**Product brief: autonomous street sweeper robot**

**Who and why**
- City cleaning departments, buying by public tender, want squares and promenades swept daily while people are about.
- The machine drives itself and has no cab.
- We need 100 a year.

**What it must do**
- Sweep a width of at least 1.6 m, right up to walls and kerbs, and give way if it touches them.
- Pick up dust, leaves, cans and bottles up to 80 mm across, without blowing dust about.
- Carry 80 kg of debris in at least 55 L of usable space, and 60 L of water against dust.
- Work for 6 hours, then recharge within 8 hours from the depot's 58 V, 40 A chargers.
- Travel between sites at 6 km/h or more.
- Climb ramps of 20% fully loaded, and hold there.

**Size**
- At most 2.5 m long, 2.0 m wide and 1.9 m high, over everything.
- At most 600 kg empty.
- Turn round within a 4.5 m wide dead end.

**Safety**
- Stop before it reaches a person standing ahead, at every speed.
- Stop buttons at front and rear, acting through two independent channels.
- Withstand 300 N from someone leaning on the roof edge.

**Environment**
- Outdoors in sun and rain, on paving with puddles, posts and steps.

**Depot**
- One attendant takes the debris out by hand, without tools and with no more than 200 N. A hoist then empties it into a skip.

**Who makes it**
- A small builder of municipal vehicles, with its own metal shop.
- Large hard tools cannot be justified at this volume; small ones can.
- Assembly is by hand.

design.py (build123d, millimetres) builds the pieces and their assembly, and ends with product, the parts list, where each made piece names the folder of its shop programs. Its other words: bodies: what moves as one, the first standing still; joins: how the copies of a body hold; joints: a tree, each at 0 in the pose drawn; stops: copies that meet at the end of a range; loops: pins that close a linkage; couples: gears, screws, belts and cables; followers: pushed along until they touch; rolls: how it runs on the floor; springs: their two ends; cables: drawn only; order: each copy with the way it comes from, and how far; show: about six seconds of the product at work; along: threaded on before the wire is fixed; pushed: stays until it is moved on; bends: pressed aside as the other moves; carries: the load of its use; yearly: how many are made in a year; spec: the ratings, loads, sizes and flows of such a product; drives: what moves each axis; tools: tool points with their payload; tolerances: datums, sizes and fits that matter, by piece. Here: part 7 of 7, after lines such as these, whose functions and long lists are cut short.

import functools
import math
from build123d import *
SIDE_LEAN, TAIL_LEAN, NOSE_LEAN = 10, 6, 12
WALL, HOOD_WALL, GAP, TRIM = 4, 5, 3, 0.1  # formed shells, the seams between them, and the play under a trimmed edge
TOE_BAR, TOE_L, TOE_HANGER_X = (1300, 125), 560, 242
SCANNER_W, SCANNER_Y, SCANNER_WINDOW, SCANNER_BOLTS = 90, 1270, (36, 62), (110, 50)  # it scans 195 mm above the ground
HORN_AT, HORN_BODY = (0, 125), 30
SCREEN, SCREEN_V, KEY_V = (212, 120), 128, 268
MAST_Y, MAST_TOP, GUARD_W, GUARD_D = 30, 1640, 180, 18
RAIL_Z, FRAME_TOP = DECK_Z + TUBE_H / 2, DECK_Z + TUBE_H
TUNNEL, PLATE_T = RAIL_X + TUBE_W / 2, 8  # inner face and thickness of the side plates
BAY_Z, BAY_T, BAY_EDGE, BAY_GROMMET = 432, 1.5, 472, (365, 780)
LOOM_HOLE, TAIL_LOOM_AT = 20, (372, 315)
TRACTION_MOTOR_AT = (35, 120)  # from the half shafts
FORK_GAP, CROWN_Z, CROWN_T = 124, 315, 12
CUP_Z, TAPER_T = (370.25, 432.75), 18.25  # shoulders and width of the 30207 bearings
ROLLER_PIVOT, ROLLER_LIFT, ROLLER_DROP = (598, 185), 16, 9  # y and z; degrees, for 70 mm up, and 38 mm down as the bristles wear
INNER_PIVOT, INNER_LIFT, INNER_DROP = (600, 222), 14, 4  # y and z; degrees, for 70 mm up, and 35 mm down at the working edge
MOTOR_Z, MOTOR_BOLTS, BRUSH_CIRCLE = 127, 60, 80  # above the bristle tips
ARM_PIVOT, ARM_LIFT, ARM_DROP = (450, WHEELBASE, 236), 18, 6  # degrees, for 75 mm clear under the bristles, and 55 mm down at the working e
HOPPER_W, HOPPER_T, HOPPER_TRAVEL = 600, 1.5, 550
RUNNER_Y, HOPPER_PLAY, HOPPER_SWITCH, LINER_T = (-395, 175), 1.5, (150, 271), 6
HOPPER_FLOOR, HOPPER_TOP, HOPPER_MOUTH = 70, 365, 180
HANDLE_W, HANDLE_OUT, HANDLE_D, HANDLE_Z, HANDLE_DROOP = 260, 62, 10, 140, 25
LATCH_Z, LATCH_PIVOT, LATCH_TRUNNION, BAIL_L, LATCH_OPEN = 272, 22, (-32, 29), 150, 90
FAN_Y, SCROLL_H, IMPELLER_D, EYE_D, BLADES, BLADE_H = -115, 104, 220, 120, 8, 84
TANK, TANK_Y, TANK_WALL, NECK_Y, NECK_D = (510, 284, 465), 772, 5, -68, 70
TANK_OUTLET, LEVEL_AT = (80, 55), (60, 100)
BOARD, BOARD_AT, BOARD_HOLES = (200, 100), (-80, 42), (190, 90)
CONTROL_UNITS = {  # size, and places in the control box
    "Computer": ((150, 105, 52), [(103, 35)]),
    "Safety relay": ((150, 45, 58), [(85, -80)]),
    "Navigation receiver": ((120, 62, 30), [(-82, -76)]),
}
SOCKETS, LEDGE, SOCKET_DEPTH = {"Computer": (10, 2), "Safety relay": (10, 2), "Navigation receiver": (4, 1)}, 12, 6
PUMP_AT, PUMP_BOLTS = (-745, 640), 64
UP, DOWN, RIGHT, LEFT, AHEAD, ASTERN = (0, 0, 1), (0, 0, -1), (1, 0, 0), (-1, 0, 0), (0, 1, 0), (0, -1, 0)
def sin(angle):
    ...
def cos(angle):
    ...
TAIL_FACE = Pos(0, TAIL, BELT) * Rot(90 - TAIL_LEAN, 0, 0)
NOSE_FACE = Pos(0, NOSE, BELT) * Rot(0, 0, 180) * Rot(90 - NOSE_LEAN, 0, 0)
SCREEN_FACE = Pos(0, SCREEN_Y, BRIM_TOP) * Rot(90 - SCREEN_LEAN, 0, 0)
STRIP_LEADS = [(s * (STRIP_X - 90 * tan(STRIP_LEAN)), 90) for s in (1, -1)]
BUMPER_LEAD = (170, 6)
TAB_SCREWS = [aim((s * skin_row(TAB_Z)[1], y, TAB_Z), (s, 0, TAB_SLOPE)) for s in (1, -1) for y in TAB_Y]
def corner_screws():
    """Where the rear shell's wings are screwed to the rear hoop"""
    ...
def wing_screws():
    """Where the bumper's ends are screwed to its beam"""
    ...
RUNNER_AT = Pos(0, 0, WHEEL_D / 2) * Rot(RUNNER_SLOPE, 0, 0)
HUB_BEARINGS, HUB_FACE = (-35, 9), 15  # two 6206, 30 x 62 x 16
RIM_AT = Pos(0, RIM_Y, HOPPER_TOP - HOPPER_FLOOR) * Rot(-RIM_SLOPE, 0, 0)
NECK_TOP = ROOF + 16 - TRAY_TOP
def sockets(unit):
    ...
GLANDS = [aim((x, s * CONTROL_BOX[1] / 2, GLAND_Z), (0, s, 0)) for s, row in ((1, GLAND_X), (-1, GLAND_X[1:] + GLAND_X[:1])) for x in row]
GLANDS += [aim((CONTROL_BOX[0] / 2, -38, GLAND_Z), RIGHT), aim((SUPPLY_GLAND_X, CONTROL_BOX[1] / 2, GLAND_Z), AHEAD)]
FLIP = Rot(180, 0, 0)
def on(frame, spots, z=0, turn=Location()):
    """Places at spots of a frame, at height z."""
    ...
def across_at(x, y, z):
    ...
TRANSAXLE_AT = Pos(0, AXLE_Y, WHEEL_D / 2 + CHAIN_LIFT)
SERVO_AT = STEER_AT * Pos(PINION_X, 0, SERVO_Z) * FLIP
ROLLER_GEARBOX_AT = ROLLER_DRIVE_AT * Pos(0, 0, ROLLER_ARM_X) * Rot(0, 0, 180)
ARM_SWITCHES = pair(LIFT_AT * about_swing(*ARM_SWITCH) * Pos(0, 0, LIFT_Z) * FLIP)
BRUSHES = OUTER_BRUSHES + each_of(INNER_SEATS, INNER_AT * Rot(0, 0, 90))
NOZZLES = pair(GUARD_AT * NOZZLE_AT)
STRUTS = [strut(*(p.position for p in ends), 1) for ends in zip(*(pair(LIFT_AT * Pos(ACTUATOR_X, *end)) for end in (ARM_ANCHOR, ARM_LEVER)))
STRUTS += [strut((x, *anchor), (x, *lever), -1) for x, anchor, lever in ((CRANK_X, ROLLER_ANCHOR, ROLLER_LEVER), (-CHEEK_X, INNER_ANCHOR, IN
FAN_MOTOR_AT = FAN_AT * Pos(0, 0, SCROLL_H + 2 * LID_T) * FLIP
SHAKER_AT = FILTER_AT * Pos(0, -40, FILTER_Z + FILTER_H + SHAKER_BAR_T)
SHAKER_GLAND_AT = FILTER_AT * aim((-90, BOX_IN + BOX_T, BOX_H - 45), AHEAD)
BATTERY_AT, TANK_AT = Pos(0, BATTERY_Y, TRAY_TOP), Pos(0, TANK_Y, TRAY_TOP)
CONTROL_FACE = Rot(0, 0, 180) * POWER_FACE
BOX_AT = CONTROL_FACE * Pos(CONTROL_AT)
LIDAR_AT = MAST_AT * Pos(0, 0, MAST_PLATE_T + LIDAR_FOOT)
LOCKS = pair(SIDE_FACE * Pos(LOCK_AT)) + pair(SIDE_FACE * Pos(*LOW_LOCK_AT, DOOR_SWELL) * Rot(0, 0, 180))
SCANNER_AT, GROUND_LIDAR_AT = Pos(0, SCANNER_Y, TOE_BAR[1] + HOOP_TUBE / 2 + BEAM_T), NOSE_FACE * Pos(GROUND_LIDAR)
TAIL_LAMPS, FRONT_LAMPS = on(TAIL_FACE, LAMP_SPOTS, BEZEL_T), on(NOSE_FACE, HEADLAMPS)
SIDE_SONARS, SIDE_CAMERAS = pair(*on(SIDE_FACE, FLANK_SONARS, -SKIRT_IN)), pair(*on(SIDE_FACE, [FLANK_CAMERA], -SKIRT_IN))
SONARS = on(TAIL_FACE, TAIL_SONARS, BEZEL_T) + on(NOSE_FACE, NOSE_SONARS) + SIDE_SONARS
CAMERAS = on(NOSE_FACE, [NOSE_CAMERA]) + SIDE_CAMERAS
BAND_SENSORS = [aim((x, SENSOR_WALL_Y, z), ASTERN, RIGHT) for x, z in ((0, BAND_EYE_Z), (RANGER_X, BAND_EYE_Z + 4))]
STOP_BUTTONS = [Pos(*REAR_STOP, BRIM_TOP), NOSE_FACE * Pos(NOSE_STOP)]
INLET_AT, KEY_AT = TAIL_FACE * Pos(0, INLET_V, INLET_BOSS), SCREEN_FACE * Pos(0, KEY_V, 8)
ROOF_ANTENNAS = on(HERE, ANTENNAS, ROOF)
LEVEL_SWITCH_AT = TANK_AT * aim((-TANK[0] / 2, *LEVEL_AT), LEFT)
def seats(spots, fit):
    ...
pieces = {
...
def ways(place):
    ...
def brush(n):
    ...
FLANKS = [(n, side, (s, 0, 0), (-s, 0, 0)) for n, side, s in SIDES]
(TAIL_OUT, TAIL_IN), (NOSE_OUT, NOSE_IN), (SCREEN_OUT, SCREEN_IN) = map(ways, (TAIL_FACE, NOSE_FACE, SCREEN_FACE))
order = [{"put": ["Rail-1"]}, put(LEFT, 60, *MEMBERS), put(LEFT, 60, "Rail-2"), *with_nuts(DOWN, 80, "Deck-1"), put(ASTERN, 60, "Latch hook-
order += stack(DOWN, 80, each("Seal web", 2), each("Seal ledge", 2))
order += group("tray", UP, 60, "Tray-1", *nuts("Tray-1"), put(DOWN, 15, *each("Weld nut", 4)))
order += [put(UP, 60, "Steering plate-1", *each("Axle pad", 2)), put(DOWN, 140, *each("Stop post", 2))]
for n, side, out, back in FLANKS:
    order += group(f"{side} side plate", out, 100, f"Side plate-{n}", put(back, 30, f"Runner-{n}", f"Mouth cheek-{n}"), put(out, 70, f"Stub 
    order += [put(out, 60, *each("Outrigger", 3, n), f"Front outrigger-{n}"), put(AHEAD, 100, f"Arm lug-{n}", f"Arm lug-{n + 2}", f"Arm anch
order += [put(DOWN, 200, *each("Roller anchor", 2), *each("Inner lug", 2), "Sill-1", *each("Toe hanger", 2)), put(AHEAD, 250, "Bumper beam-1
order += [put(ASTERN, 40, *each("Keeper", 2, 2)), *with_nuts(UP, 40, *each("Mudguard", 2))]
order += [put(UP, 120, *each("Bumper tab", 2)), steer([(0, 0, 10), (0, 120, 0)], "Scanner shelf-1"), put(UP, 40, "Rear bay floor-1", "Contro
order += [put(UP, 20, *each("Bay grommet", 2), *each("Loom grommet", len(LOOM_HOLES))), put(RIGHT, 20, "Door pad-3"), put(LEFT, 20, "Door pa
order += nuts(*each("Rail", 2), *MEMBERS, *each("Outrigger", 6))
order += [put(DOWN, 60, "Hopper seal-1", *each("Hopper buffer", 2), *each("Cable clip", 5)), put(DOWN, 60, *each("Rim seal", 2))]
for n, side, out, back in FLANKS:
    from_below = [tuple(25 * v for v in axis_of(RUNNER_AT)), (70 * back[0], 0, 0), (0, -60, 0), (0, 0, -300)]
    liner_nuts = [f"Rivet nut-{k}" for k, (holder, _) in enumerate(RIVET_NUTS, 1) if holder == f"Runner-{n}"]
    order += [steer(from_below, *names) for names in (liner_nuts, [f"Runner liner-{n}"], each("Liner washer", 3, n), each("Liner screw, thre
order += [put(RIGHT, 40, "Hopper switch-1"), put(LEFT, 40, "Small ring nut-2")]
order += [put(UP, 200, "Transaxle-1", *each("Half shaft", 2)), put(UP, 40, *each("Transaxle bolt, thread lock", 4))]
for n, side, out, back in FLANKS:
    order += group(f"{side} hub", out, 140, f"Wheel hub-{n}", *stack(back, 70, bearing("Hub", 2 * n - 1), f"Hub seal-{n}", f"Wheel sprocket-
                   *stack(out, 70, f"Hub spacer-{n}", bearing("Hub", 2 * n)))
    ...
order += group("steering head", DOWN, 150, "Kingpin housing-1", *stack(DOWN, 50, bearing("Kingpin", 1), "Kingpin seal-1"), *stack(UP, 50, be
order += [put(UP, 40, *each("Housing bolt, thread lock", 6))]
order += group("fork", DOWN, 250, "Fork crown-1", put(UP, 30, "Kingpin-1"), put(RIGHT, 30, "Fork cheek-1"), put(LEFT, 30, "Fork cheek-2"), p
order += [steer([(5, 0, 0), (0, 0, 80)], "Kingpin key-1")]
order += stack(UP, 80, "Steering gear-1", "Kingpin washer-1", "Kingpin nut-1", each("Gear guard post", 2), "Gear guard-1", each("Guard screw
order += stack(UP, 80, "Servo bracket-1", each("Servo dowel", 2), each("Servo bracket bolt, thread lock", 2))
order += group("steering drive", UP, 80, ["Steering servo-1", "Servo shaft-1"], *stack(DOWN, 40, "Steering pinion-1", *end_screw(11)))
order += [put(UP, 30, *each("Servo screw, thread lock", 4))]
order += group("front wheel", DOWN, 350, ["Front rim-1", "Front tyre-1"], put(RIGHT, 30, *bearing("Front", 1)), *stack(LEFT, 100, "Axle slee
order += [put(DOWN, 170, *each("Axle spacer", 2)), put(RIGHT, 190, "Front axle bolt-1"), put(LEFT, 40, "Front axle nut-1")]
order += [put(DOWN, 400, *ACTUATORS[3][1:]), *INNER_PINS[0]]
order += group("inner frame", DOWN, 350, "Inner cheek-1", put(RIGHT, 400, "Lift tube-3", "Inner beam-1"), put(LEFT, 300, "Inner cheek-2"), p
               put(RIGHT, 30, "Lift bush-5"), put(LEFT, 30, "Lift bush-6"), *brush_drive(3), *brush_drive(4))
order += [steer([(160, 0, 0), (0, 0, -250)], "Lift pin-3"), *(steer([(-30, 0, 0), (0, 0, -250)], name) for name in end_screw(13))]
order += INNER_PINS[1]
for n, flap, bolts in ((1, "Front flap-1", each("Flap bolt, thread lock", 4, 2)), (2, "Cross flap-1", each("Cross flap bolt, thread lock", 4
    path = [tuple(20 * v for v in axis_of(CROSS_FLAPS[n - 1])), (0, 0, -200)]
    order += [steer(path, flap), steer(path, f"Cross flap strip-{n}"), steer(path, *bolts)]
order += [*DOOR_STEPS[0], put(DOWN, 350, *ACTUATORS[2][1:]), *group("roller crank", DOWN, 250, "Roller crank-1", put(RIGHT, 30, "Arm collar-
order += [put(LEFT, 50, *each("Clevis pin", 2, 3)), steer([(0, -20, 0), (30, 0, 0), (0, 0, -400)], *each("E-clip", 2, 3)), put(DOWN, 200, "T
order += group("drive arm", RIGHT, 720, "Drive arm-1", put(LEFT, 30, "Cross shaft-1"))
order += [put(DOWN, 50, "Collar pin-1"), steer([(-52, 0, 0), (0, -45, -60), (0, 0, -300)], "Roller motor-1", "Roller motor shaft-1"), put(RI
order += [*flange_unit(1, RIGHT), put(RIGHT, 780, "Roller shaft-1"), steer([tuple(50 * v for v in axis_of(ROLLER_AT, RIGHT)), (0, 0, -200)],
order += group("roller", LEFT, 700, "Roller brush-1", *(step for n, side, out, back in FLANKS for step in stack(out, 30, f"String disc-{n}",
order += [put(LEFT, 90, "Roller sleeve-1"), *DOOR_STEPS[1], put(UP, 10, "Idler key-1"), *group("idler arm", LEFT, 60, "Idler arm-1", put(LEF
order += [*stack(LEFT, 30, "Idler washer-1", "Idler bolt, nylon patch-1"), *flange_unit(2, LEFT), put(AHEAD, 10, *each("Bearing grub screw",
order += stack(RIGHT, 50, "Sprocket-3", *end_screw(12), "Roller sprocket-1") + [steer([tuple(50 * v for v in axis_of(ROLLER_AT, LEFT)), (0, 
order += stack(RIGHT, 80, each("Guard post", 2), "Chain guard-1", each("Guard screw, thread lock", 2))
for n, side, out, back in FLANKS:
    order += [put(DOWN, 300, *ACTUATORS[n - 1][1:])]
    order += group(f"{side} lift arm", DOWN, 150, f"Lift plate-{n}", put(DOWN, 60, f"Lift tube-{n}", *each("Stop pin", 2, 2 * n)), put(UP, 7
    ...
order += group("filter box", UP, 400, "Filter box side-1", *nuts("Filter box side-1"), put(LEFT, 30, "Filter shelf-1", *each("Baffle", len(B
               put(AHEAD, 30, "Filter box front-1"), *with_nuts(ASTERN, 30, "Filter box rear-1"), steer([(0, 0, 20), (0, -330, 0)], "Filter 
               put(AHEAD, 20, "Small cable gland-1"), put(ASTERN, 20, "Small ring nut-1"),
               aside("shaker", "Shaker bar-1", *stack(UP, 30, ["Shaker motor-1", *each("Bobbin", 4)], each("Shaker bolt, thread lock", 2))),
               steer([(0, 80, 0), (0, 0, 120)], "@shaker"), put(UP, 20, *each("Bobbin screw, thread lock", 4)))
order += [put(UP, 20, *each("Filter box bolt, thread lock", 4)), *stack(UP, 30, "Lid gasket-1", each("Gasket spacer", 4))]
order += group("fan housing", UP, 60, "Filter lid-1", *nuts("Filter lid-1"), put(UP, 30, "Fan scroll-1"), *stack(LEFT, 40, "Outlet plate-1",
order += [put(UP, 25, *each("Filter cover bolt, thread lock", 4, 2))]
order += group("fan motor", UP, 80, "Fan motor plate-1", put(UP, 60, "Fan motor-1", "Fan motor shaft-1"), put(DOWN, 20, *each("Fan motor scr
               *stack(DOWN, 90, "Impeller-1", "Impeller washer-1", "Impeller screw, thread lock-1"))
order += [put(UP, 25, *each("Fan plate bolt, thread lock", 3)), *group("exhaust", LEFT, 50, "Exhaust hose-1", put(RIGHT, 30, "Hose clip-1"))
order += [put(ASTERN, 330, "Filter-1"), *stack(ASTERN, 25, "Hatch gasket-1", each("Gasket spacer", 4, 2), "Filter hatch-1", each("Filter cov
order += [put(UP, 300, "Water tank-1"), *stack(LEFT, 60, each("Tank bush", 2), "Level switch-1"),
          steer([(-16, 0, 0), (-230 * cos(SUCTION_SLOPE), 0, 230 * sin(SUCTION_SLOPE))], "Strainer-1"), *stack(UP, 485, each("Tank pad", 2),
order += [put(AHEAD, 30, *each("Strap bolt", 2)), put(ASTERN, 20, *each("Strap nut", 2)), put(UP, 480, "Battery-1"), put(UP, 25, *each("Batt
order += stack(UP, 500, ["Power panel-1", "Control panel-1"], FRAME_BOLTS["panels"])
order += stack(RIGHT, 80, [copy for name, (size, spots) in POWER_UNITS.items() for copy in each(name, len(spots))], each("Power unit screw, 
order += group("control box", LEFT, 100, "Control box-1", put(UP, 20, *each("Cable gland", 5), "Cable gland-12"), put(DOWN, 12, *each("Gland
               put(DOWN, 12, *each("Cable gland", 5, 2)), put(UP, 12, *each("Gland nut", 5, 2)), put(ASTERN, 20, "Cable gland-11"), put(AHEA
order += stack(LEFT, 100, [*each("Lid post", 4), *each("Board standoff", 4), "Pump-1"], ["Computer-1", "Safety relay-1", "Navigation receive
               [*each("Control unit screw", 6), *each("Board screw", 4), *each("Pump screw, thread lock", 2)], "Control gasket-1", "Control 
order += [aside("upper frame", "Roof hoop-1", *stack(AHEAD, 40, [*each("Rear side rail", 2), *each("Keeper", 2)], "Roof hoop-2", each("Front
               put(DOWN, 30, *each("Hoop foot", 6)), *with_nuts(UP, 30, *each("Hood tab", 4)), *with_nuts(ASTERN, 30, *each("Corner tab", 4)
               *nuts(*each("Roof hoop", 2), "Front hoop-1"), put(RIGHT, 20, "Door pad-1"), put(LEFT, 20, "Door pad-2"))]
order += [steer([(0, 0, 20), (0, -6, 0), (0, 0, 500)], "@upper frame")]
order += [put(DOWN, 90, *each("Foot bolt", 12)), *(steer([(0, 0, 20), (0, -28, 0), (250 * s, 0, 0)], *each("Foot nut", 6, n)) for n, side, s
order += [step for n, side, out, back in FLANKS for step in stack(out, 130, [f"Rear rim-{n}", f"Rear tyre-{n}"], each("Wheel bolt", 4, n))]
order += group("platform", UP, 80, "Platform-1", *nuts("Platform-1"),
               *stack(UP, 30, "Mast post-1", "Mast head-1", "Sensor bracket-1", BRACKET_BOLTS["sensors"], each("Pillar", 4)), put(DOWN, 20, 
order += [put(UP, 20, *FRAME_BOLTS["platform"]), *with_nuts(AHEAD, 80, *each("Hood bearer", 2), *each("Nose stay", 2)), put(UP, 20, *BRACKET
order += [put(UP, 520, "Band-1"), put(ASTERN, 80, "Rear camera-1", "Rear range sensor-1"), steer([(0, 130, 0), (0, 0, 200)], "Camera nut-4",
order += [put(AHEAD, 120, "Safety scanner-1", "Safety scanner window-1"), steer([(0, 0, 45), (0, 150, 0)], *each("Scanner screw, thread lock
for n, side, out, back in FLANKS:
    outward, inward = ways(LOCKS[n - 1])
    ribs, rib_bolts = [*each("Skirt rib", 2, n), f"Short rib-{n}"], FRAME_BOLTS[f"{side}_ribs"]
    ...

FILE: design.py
order += group("tail", ASTERN, 350, "Rear shell-1", put(TAIL_IN, 40, "Tail tape-1"), *group("tail frame", TAIL_IN, 40, "Tail frame-1", put(TAIL_IN, 15, *each("Tail panel nut", 4))),
               put(TAIL_OUT, 30, "Panel seal-1", *each("Lamp bezel", 2)),
               put(TAIL_OUT, 50, *each("Lamp", 6), *each("Amber lens", 2), *each("Red lens", 2), *each("White lens", 2), *each("Ultrasonic sensor", 2)),
               put(TAIL_IN, 40, *each("Lamp nut", 6), *each("Sensor nut", 2)))
order += [put(ASTERN, 120, *each("Tail frame bolt, thread lock", 2), *each("Tail top bolt, thread lock", 2))]
order += [step for n, screw in enumerate(corner_screws(), 1) for step in stack(axis_of(screw), 20, f"Corner sleeve-{n}", f"Corner screw-{n}")]
order += [put(ASTERN, 40, "Right light strip-1", "Left light strip-1")]
order += group("tail panel", TAIL_OUT, 80, "Tail panel-1", put(TAIL_OUT, 40, "Number plate-1", "Rating plate-1", "Charging inlet-1"), put(TAIL_IN, 40, "Inlet nut-1"))
order += [put(TAIL_OUT, 20, *each("Tail panel sleeve", 4)), put(TAIL_OUT, 20, *each("Tail panel screw", 4)), *stack(AHEAD, 350, "Bumper-1", ["Contact strip-1", "Toe strip-1"])]
order += [step for n, screw in enumerate(wing_screws(), 9) for step in stack(axis_of(screw), 20, f"Nose sleeve-{n}", f"Nose screw-{n}")]
order += group("nose", AHEAD, 350, "Front shell-1", put(NOSE_OUT, 60, *each("Lamp", 2, 4), *each("White lens", 2, 2), *each("Ultrasonic sensor", 2, 2), "Camera-1", "Ground lidar-1", "Horn-1", "Emergency stop button-2", "Emergency stop head-2"),
               put(NOSE_IN, 60, *each("Lamp nut", 2, 4), *each("Sensor nut", 2, 2), "Camera nut-1", "Camera nut-6", "Horn nut-1", "Stop button nut-2"))
order += [put(NOSE_OUT, 20, *each("Nose sleeve", 8)), put(NOSE_OUT, 20, *each("Nose screw", 8))]
for n, side, out, back in FLANKS:
    outward, inward = ways(LOCKS[n - 1])
    rising = (sin(SIDE_LEAN) * back[0], 0, cos(SIDE_LEAN))
    frame = group(f"{side} door frame", inward, 30, f"Door rail-{2 * n - 1}", *stack(rising, 30, [f"Door post-{n}", f"Door post-{n + 2}"], f"Door rail-{2 * n}"))
    order += [aside(f"{side} door", f"{side.title()} door-1", put(inward, 30, f"Door tape-{n}"), *frame, put(outward, 40, f"Door vent-{n}", f"Lock body-{n}", f"Lock barrel-{n}"), put(inward, 30, f"Lock nut-{n}"))]
    order += [steer([(0, 0.6 - GAP, 0), tuple(80 * v for v in outward)], f"@{side} door")]
    order += [put(outward, 20, *each("Door sleeve", 4, n)), put(outward, 20, *each("Door screw", 4, n))]
    order += [steer([tuple(95 * v for v in inward), (0, 0, 450)], f"{name}-{n}") for name in ("Lock cam", "Lock screw, thread lock")]
    order += [put(outward, 40, f"Lock body-{n + 2}", f"Lock barrel-{n + 2}")]
    order += [steer([tuple(42 * v for v in inward), (0, 0, -320)], f"{name}-{n + 2}") for name in ("Lock nut", "Lock cam", "Lock screw, thread lock")]
order += group("hood", UP, 520, "Hood-1", put(UP, 30, *each("Antenna", 3)), put(DOWN, 30, *each("Antenna nut", 3))) + stack(UP, 30, each("Hood sleeve", 4), each("Hood screw", 4), "Filler seal-1", "Tank cap-1")
order += [put(UP, 500, "Roof seal-1")]
order += [put(axis_of(TAB_SCREWS[2 * n - 1]), 20, *each(name, 2, n + 2)) for n, side, s in SIDES for name in ("Hood sleeve", "Hood screw")]

# Turret and mast
order += group("turret", UP, 350, "Turret-1", *stack(SCREEN_IN, 30, "Screen tape-1", "Screen-1"), put(SCREEN_OUT, 30, "Screen bezel-1", "Face plate-1"), put(SCREEN_OUT, 50, "Key switch-1"),
               put(SCREEN_IN, 35, "Key switch nut-1"), put(UP, 60, "Emergency stop button-1", "Emergency stop head-1"), put(DOWN, 60, "Stop button nut-1"))
order += [put(UP, 20, *each("Turret sleeve", 4)), put(UP, 20, *each("Turret screw", 4))]
order += group("mast", UP, 40, "Mast plate-1", put(UP, 30, "Guard hoop-1"), *group("lidar", AHEAD, 140, "Lidar pedestal-1", put(UP, 30, "Lidar-1", "Lidar window-1")), put(DOWN, 60, *each("Lidar screw, nylon patch", 4)))
order += [put(UP, 25, *each("Mast screw, nylon patch", 4))]

# Brushes and hopper
order += [step for n in (3, 4, 1, 2) for step in brush(n)]
order += group("hopper", axis_of(RUNNER_AT, ASTERN), 750, "Hopper pan-1", put(AHEAD, 20, "Hopper backing-1"), put(ASTERN, 30, *each("Hopper eye", 2)),
               *(step for n, side, out, back in FLANKS for step in stack(out, 60, f"{side.title()} hopper side-1", f"Hopper skid-{n}")),
               put(RIGHT, 650, "Rear castor axle-1", "Front castor axle-1"), put(axis_of(RIM_AT, AHEAD), 180, "Hopper tie-1"), steer([(0, -15, 0), (-80, 0, 0), (0, 0, 200)], "Front hopper eye-1"),
               steer([(0, -15, 0), (80, 0, 0), (0, 0, 200)], "Front hopper eye-2"), put((0, -cos(HANDLE_DROOP), -sin(HANDLE_DROOP)), 30, "Hopper handle-1"),
               *(step for n, side, out, back in FLANKS for step in stack(out, 40, *(each(name, 2, n) for name in ("Hopper wheel", "Castor washer", "Castor screw, thread lock")))))
order += [steer([(0, 0, 12), (0, -80, 0)], "Latch base-1", "Latch lever-1", "Latch grip-1", "Latch bail-1"), put(ASTERN, 20, *each("Latch screw, thread lock", 4))]

# ---- Cables and hoses
# Rails
#   48 V standing  battery 51.2 V, main fuse 150 A, isolator; fuse block: 15 A and 5 A to the converters, 2 A to the precharge unit
#   48 V charging  inlet 40 A, charge fuse 50 A with its relay, isolator; the inlet is dead until a charger is plugged in
#   48 V switched  two contactors of 200 A in series; 105 A rated, 195 A with every drive at its peak: traction driver, and the drivers' ways of the fuse block
#   24 V standing  converter, 20 A: safety relay with its switches and scanner, and from its terminals the body controller (3 A for logic, lamps and horn)
#   24 V switched  a loop through both channels of the safety relay: the body controller's drives (10.5 A at most). One channel feeds the second
#                  contactor's coil, the other the precharge unit, which passes it on to the first contactor's coil after 2 s
#   24 V brakes    a contact of each channel in series: both brake coils (1 A each), on leads of their own
#   12 V           converter, 10 A: computer, which feeds both lidars, cameras, sonars, range sensor, arm switches, screen and receiver
# Drives
#   transaxle      a channel of the traction driver for each motor: hybrid cable, 3 x 6 mm2 (48 A at most) with encoder cores; from the driver
#                  one lead takes both encoders' signals to the safety relay, and another brings its two safe-torque-off channels
#   fan, roller, steering   a motor driver each: hybrid cable, 3 x 4 mm2 (32 A at most) with encoder cores
#   side brushes   two channels of a brush driver for each side: hybrid cable, 3 x 1 mm2 (7 A) with Hall cores
#   actuators      four bridges of the body controller on 24 V switched (2.1 A): 5 x 0.5 mm2, with the potentiometer
#   pump, shaker   outputs of the body controller on 24 V switched; the tank's level switch has an input
#   lamps, light strips, horn   outputs of the body controller on 24 V standing
# Stops
#   stop buttons   the safety relay drops both contactors, takes the traction driver's torque off and opens the brake coils, so that the springs brake
#   safety scanner, contact strips   torque off and brakes; once it stands, the relay lets it steer, lift and back away at 0.3 m/s, but not go forward
#   speed          the relay picks the scanner's field by the wheels' speeds: 0.5 m ahead of the brushes up to 1 m/s, 0.9 m to 1.4 m/s, 1.8 m to
#                  2.1 m/s (loaded, with 0.15 s of delay, it stops in 0.29, 0.48 and 0.93 m, and down a 20% ramp in 0.44, 0.79 and 1.61 m); closer in, and astern, it allows 0.3 m/s;
#                  the last 0.1 m before the contact strips, 0.15 m/s;
#                  down any ramp the computer, which reads the slope from the receiver, limits it to 0.5 m/s
#   key switch, hopper switch, the inlet's interlock contact (no plug in) and both mirror contacts enable the relay
#   arm switches   inputs of the computer, which brakes, backs off and steers round; the drives stay on
#   parked         the computer withdraws its request to run, and the relay lets the brakes close
# Battery, drivers and body controller hang on the computer's CAN bus.
# A cable that runs alone holds both leads; plugs, lugs, cable ties and the water hoses' clips are left out

RED, HOSE = "red rubber", "blue plastic"
LANES = [(1, 1, 1), (1, -1, -1), (-1, 1, -1), (-1, -1, 1), (0, 0, 0)]  # cables that lie side by side along any axis


def cable(d, *points, finish="black rubber"):
    """Straight runs with rounded corners; a point lies on the chassis, or is given as (body, point)."""
    held = [(p[0], Vector(p[1])) if isinstance(p, tuple) and len(p) == 2 else ("chassis", Vector(p)) for p in points]
    legs = [b[1] - a[1] for a, b in zip(held, held[1:])]
    room = [leg.length * (0.45 if 0 < k < len(legs) - 1 else 0.9) for k, leg in enumerate(legs)]
    marks = [(*held[0], legs[0])]
    for k, (body, corner_at) in enumerate(held[1:-1]):
        ease = min(5 * d, *room[k : k + 2])
        marks += [(body, corner_at - legs[k].normalized() * ease, legs[k]), (body, corner_at + legs[k + 1].normalized() * ease, legs[k + 1])]
    marks.append((*held[-1], legs[-1]))
    return {"d": d, "finish": finish, "through": [[body, tuple(at), tuple(way.normalized())] for body, at, way in marks]}


def spot(place, *at):
    return (place * Pos(*at)).position


def lane(k, points, spread=3):
    return [Vector(p) + Vector(LANES[k]) * spread for p in points]


def plug(place, depth, aside=0):
    """The last run into the back of a panel fitting."""
    return [spot(place, aside, 0, -depth - 22), spot(place, aside, 0, -depth)]


def looped(places, depth):
    return [cable(4, *plug(a, depth, 5)[::-1], *plug(b, depth)) for a, b in zip(places, places[1:])]


def loom(gland, trunk, *branches, d=4):
    """Cables from terminals in the control box, through one gland and along a trunk, each on to its own end."""
    place = BOX_AT * GLANDS[gland]
    lift = Vector(-16, 0, 0)
    shared = [spot(place, 0, 0, -43 - 2 * d) + lift, spot(place, 0, 0, -22), *trunk]
    return [cable(d, spot(BOX_AT, *start), spot(BOX_AT, *start[:2], 76), *lane(k, shared), *way) for k, (start, *way) in enumerate(branches)]


def terminals(unit):
    (_, _, height), [(x, y)] = CONTROL_UNITS[unit]
    return [(x + a, y + b, 2 + height - LEDGE - SOCKET_DEPTH) for a, b in sockets(unit)]


def header(x, y):
    return BOARD_AT[0] + x, BOARD_AT[1] + y, 23


def through_floor(k, low=368, high=520):
    """Down through the grommet in the bay's floor."""
    return [(BAY_GROMMET[0] + 7 * LANES[k][0], BAY_GROMMET[1] + 7 * LANES[k][1], z) for z in (high, low)]


def mirrored(points):
    return [(p[0].replace("right", "left"), (-p[1][0], *p[1][1:])) if len(p) == 2 else (-p[0], *p[1:]) for p in points]


COMPUTER, RELAY, RECEIVER = map(terminals, CONTROL_UNITS)
BRIDGES, OUTPUTS = [header(29 * k - 33, 40) for k in range(4)], [header(16 * k - 76, -41) for k in range(9)]
BOARD_INLET, RELAY_LOOP, LEVEL_INPUT, CAN_PLUG = header(-81, 39), header(-54, 39), header(-92, -4), header(91, -3)
# An arm's lead and hose hang in a loop down to its lift pivot and arch over its swing axis, so that no pose draws them taut
ARM_LEAD = [(412, 1000, 362), (440, 1020, 274), ("right arm lift", (450, 1140, 320)),
            ("right arm swing", (475, 1300, 314)), *(("right arm swing", tuple(spot(BRUSHES[0], x, 0, MOTOR_Z + 125))) for x in (-110, -46))]
STRIP_PLUGS = on(TAIL_FACE, STRIP_LEADS)
BRAKE_PLUGS = on(TRANSAXLE_AT, across_at(232, *TRACTION_MOTOR_AT), 51, FLIP)
INNER_LEAD = [("inner lift", tuple(spot(BRUSHES[2], x, 0, MOTOR_Z + 125))) for x in (-76, -46)]
ARM_HOSE = [(424, 985, 350), (428, 1005, 268), ("right arm lift", (441, 1140, 320)), ("right arm swing", (466, 1310, 314)),
            *(("right arm swing", tuple(spot(NOZZLES[0], *at))) for at in ((-30, 90, 90), (0, 0, 75), (0, 0, 30)))]
SWITCH_LEAD = [(407, 1010, 368), (395, 1060, 330), ("right arm lift", (385, 1150, 318)), *(("right arm lift", tuple(at)) for at in plug(ARM_SWITCHES[0], 32))]
ACTUATOR_LEAD = [(402, 1010, 368), (402, 1010, 520), *(("right arm actuator", tuple(spot(STRUTS[0][0], -38, 0, z))) for z in (-20, 28))]

cables = [
    # Supply
    cable(11, (170, 335, 835), (170, 335, 880), (345, 335, 880), (345, 335, 585), (299, 335, 585), finish=RED),
    cable(11, (170, 395, 835), (170, 395, 880), (295, 395, 880), (295, 395, 775)),
    cable(11, (285, 360, 567), (285, 360, 532), finish=RED),
    cable(11, (302, 382, 505), (302, 441, 505), finish=RED),
    cable(11, (302, 458, 528), (302, 458, 557), finish=RED),
    cable(11, (295, 445, 613), (295, 445, 655), finish=RED),
    cable(8, (320, 474, 600), (320, 510, 600), (320, 510, 548), (294, 540, 510), (294, 573, 510), finish=RED),
    cable(8, (292, 467, 670), (292, 499, 670), (292, 499, 560), (292, 585, 560), (292, 585, 528)),
    cable(8, (292, 382, 480), (292, 402, 480), (292, 428, 460), (292, 520, 460), (292, 548, 480), (292, 573, 480), finish=RED),
    cable(3, (277, 573, 495), (277, 540, 495), (277, 540, 545), (277, 495, 545), (277, 495, 634), (277, 474, 634), finish=RED),
    cable(3, (277, 465, 620), (277, 465, 613), finish=RED),
    cable(3, (277, 425, 620), (277, 425, 613)),
    cable(10, spot(INLET_AT, 0, 0, -30), (0, -388, 550), (205, -388, 550), (205, -200, 550), (285, -30, 630), (285, 316, 630)),
    cable(6, (285, 374, 630), (285, 400, 630), (285, 400, 556), (285, 374, 556), (285, 374, 532), finish=RED),
    cable(6, (285, 360, 646), (285, 360, 655)),
    cable(6, (285, 605, 528), (285, 605, 570), finish=RED),
    cable(6, (285, 700, 528), (285, 700, 570), finish=RED),
    cable(6, (283, 747, 488), (283, 823, 488), finish=RED),
    cable(7, (279, 648, 528), (279, 648, 710), (279, 619.5, 710), finish=RED),
    cable(7, (291, 637, 528), (291, 637, 710), (291, 665.5, 710), finish=RED),
    cable(7, (279, 747, 515), (279, 780, 515), (279, 780, 710), (279, 810.5, 710), finish=RED),
    cable(6, (289, 747, 515), (289, 780, 515), (289, 780, 610), (289, 810.5, 610), finish=RED),
    # CAN from driver to driver
    *(cable(4, (285, a, 750), (285, b, 750)) for a, b in ((467, 520.5), (619.5, 665.5), (764.5, 810.5))),
    *(cable(4, (285, y, 685), (285, y, 650)) for y in (715, 860)),
    # Motors
    *(cable(12, (292, 313, z), (292, 125, z), (x, 125, z), spot(TRANSAXLE_AT, x, 43, 192)) for x, z in ((120, 745), (-120, 762))),
    cable(9, (285, 560, 775), (285, 560, 812), (248, 480, 812), (248, FAN_Y, 800), (248, FAN_Y, 871), spot(FAN_MOTOR_AT, 80, 0, -43)),
    cable(9, (285, 740, 775), (285, 740, 812), (330, 780, 812), (330, 780, 620), *through_floor(4), (240, 765, 368), (170, 615, 368),
          *(("roller lift", spot(ROLLER_GEARBOX_AT, x, 0, -165)) for x in (110, 66))),
    cable(9, (285, 909.5, 730), (285, 995, 730), (25, 995, 730), *(spot(SERVO_AT, x, 0, -166) for x in (-88, -46))),
    cable(6, (283, 830, 570), (283, 830, 548), *through_floor(2, 390), *INNER_LEAD),
    cable(6, (283, 890, 570), (283, 890, 548), *through_floor(0, 390), (412, 830, 362), *ARM_LEAD),
    cable(6, (283, 756, 570), (283, 756, 548), *through_floor(3), (300, 782, 368), (-350, 782, 368), *mirrored(INNER_LEAD)),
    cable(6, (283, 746, 570), (283, 746, 548), *through_floor(1, 360), (300, 785, 360), (-412, 785, 360), *mirrored(ARM_LEAD)),
    # The nose
    *loom(0, [(-323, 625, 775), (-280, 1000, 775), (-190, 1110, 720)],
          (OUTPUTS[2], *plug(FRONT_LAMPS[0], 32)),
          (COMPUTER[0], (-200, 1130, 520), *plug(SONARS[2], 22)),
          (COMPUTER[1], (-110, 1130, 560), *plug(CAMERAS[0], 34)),
          (RELAY[0], *plug(STOP_BUTTONS[1], 47)),
          (OUTPUTS[8], (-130, 1150, 520), *plug(NOSE_FACE * Pos(HORN_AT), 34))),
    *looped(FRONT_LAMPS, 32), *looped(SONARS[2:4], 22),
    # Across to the converters: 24 V and 12 V, each 2 x 1.5 mm2
    *loom(11, [(-323, 590, 850), (345, 622, 850), (345, 622, 690)],
          (COMPUTER[2], (345, 860, 500), (297, 860, 500)),
          (RELAY[7], (345, 600, 625), (310, 600, 625)), d=6),
    # Across to the power panel: CAN, the precharge unit and the first contactor's mirror contact
    *loom(1, [(-323, 555, 835), (-240, 608, 835), (345, 608, 835), (345, 608, 690)],
          (COMPUTER[3], (348, 560, 665), (348, 425, 665), (313, 425, 665)),
          (RELAY[2], (345, 466, 634), (283, 466, 634)),
          (RELAY[9], (352, 445, 585), (329, 445, 585))),
    # Across behind the battery: both brakes, safe torque off, the wheels' speeds, and the second contactor's coil and mirror contact
    *loom(10, [(-323, 180, 557), (-323, 180, 705), (-275, 180, 705)],
          *((RELAY[13 + k], (brake.position.X, 176, 709 - 8 * k), *plug(brake, 0)) for k, brake in enumerate(BRAKE_PLUGS)),
          *((RELAY[15 + k], (255, 184, z), (300, 225, z), (300, 313, z)) for k, z in enumerate((695, 712))),
          (RELAY[17], (325, 180, 705), (338, 230, 548), (352, 470, 548), (352, 470, 500), (329, 470, 500))),
    # Antennas, battery management and shaker
    *loom(2, [(-323, 485, 860), (-243, 470, 860)],
          *((RECEIVER[k], *plug(place, 16)) for k, place in enumerate(ROOF_ANTENNAS)),
          (COMPUTER[4], (-170, 395, 865), (-170, 395, 835)),
          (OUTPUTS[1], (-243, 180, 800), (-168, 180, 700), (-168, 40, 700), (-160, -10, 667), *(spot(SHAKER_GLAND_AT, 0, 0, z) for z in (41, -28)), *(spot(SHAKER_AT, 0, y, 35) for y in (95, 68)))),
    # The tail
    *loom(3, [(-323, 415, 800), (-262, 330, 845), (-262, -80, 845)],
          (OUTPUTS[5], (-253, -340, 845), *plug(TAIL_LAMPS[3], 32)),
          (OUTPUTS[6], (-240, -330, 845), (253, -330, 845), *plug(TAIL_LAMPS[0], 32)),
          (COMPUTER[5], (-300, -330, 830), (-300, -427, 404), *plug(SONARS[1], 22)),
          *((COMPUTER[6 + k], (-178 - 12 * k, -45, 870), (-178 - 12 * k, -45, 1000), (-40, -150 + 12 * k, 1036), *plug(place, 22)) for k, place in enumerate(BAND_SENSORS))),
    *loom(8, [(-323, 345, 400), *((-TAIL_LOOM_AT[0], TAIL_LOOM_AT[1], z) for z in (400, 480)), (-372, -250, 480)],
          (OUTPUTS[3], (-262, -340, 560), *plug(TAIL_LAMPS[4], 32)),
          (OUTPUTS[4], (-262, -340, 470), *plug(TAIL_LAMPS[5], 32)),
          (OUTPUTS[7], (-335, -380, 462), *plug(STRIP_PLUGS[1], 0)),
          (RELAY[10], (-230, -330, 520), (-195, -392, 550), *plug(INLET_AT, 30, -13))),
    *(cable(3, *plug(left, depth, aside)[::-1], (-215, y, 456), (215, y, 456), *plug(right, depth))
      for right, left, depth, aside, y in ((*TAIL_LAMPS[1::3], 32, 6, -378), (*TAIL_LAMPS[2::3], 32, 6, -396), (*STRIP_PLUGS, 0, 0, -372))),
    cable(4, *plug(SONARS[1], 22, 5)[::-1], (-100, -427, 406), (0, -427, 455), (100, -427, 406), *plug(SONARS[0], 22)),
    # Turret and mast
    *loom(4, [(-323, 345, 790), (-230, 220, 865), (-170, 90, 865)],
          (COMPUTER[8], (0, MAST_Y, 865), spot(LIDAR_AT, 0, 0, -14)),
          (COMPUTER[9], (-170, 60, 1000), *plug(SCREEN_FACE * Pos(-60, SCREEN_V), 32)),
          (RELAY[3], (-176, 90, 1000), (-60, -20, 1300), *plug(KEY_AT, 38)),
          (RELAY[4], (-182, 70, 980), (-60, -100, 1000), (160, -170, 1010), *plug(STOP_BUTTONS[0], 47))),
    # Actuators and pump
    *loom(5, [(-323, 555, 402), (-365, 600, 398)],
          (BRIDGES[0], (-365, 660, 372), (-365, 790, 372), (402, 790, 372), *ACTUATOR_LEAD),
          (BRIDGES[1], (-402, 660, 368), *mirrored(ACTUATOR_LEAD)),
          (BRIDGES[2], *(("roller actuator", spot(STRUTS[2][0], -38, y, 42)) for y in (-55, -22))),
          (BRIDGES[3], (-345, 652, 368), (-150, 652, 368), *(("inner actuator", spot(STRUTS[3][0], -38, y, 100)) for y in (-60, -17.5))),
          (OUTPUTS[0], (-380, 670, 362), *mirrored(through_floor(1, 362))[::-1], (-370, 735, 715), *(spot(CONTROL_FACE * Pos(PUMP_AT), 0, y, 29) for y in (75, 45)))),
    # Arm switches, contact strips and the tank's level
    *loom(9, [(-323, 625, 402), (-358, 650, 398)],
          (COMPUTER[16], (-358, 675, 372), (-358, 795, 372), (407, 795, 372), *SWITCH_LEAD),
          (COMPUTER[17], (-407, 675, 368), *mirrored(SWITCH_LEAD)),
          (RELAY[1], (-346, 675, 368), (-346, 768, 368), (-190, 850, 368), (-190, 1190, 368), *plug(NOSE_FACE * Pos(BUMPER_LEAD), 0)),
          (RELAY[12], (-340, 675, 368), (-340, 762, 368), (-232, 850, 368), (-232, 1150, 368), *((-232, TOE_BAR[0] + 27, z) for z in (175, 138))),
          (LEVEL_INPUT, (-352, 680, 361), *mirrored(through_floor(3, 361))[::-1], (-350, 832, 544), spot(LEVEL_SWITCH_AT, 0, 0, 16))),
    # The flanks, and on to the safety scanner and the ground lidar
    *loom(6, [(-323, 485, 366), (-352, 600, 366), (-352, 800, 370), (410, 800, 370), (410, 690, 366)], (COMPUTER[10], *plug(SIDE_CAMERAS[0], 34)), (COMPUTER[11], (440, 600, 340), *plug(SIDE_SONARS[0], 22))),
    *loom(7, [(-323, 415, 385), (-390, 415, 345)], (COMPUTER[12], *plug(SIDE_CAMERAS[1], 34)), (RELAY[6], (-332, 290, 345), (-332, 180, 345), *((-TUNNEL - 28, HOPPER_SWITCH[0] + y, HOPPER_SWITCH[1]) for y in (30, 6))),
          (COMPUTER[13], *plug(SIDE_SONARS[2], 22)),
          (RELAY[11], (-334, 675, 361), (-334, 756, 361), (-224, 850, 361), (-224, 1150, 361), (-224, SCANNER_Y, 166), spot(SCANNER_AT, -SCANNER_W / 2 - 14, 0, 20)),
          (COMPUTER[18], (-342, 675, 361), (-342, 764, 361), (-205, 850, 355), (-205, 1190, 355), (-205, 1180, 480), (-40, 1150, 600), *plug(GROUND_LIDAR_AT, 22))),
    *looped(SIDE_SONARS[:2], 22), *looped(SIDE_SONARS[2:], 22),
    # Within the control box
    *(cable(d, *(spot(BOX_AT, *p) for p in (a, (*a[:2], 76), (*b[:2], 76), b)))
      for d, a, b in ((4, COMPUTER[14], CAN_PLUG), (4, COMPUTER[15], RECEIVER[3]), (4, COMPUTER[19], RELAY[18]), (6, RELAY[5], BOARD_INLET), (6, RELAY[8], RELAY_LOOP))),
    # Water
    cable(9, (-299, 852, 499), (-345, 852, 499), (-335, 795, 490), (-297, 763, 490), (-297, 763, 534), finish=HOSE),
    cable(7, (-297, 745, 534), (-297, 745, 472), *mirrored(through_floor(0, 395, 472)), (-424, 830, 350), *mirrored(ARM_HOSE), finish=HOSE),
    cable(7, (-297, 727, 534), (-297, 727, 462), *mirrored(through_floor(4, 390, 462)), (-325, 750, 366), (424, 750, 366), *ARM_HOSE, finish=HOSE),
]



def sweeping(seconds):
    return {**{name: 540 * seconds for name in BRUSH_NAMES}, "roller": 1080 * seconds, "fan": 1440 * seconds}


LIFTED = {"right arm lift": ARM_LIFT, "left arm lift": ARM_LIFT, "inner lift": INNER_LIFT, "roller lift": ROLLER_LIFT}


product = {
    "name": "Autonomous street sweeper robot",
    "yearly": 100,
    "pieces": pieces,
    "bodies": bodies,
    "joins": joins,
    "joints": joints,
    "stops": stops,
    "loops": loops,
    "couples": couples,
    "followers": [{"joint": "latch bail", "between": ["Latch bail-1", "Latch hook-1"], "pushed": True}],  # a hand lifts the bail off
    "springs": springs,
    "bends": [["Slot seal-1", "Roller shaft-1"], ["Slot seal-2", "Roller sleeve-1"], ["Slot seal-2", "Roller shaft-1"]],
    "drives": drives,
    "rolls": {"along": AHEAD, "wheels": [["right wheel", "Rear tyre-1"], ["left wheel", "Rear tyre-2"], ["front wheel", "Front tyre-1"]]},
    "tools": [{"on": "Hopper pan-1", "at": (0, -140, HOPPER_FLOOR + HOPPER_T), "payload_kg": 80}],
    "carries": [{"on": ["Hopper pan-1"], "newtons": 785}, {"on": ["Water tank-1"], "newtons": 600}],
    "tolerances": {  # bearing seats
        "Wheel hub": seats([(0, 0, z + 8) for z in HUB_BEARINGS], "H7"),
        "Kingpin housing": seats([(0, 0, CUP_Z[0] - FRAME_TOP - 8), (0, 0, CUP_Z[1] - FRAME_TOP + 8)], "H7"),
        "Stub axle": seats([(15, 0, 0)], "js7"),
        "Kingpin": seats([(17.5, 0, CUP_Z[0] - CROWN_Z)], "h7"),
    },
    "cables": cables,
    "order": order,
    "show": [
        {"move": {"roll": 700, **sweeping(1.5)}, "seconds": 1.5, "steady": True},
        {"move": {"roll": 1100, "right arm swing": 35, "steering": -45, **sweeping(2.5)}, "seconds": 1, "steady": True},
        {"move": {"roll": 1400, "right arm swing": 0, "steering": 0, **sweeping(3.1)}, "seconds": 0.6, "steady": True},
        {"move": {"roll": 1520, "left arm yield": 30, **sweeping(3.5)}, "seconds": 0.4, "steady": True},
        {"move": {"roll": 1300, "left arm yield": 0, "steering": 45, **LIFTED, **sweeping(4.5)}, "seconds": 1},
        {"move": {"latch lever": LATCH_OPEN}, "seconds": 0.5},
        {"move": {"hopper": 400}, "seconds": 1.2},
    ],
    "spec": {"grams": 480000, "volts": 51.2, "watts": 1300, "run_hours": 6, "use": "vehicle, outdoor", "size": [1800, None, MAST_TOP],
             "flows": [{"of": "water", "bar": 0.05, "in": tuple(spot(TANK_AT, 0, NECK_Y, NECK_TOP - 20)), "out": tuple(spot(TANK_AT, -TANK[0] / 2 - 40, *TANK_OUTLET)), "bore": 5}]},
}
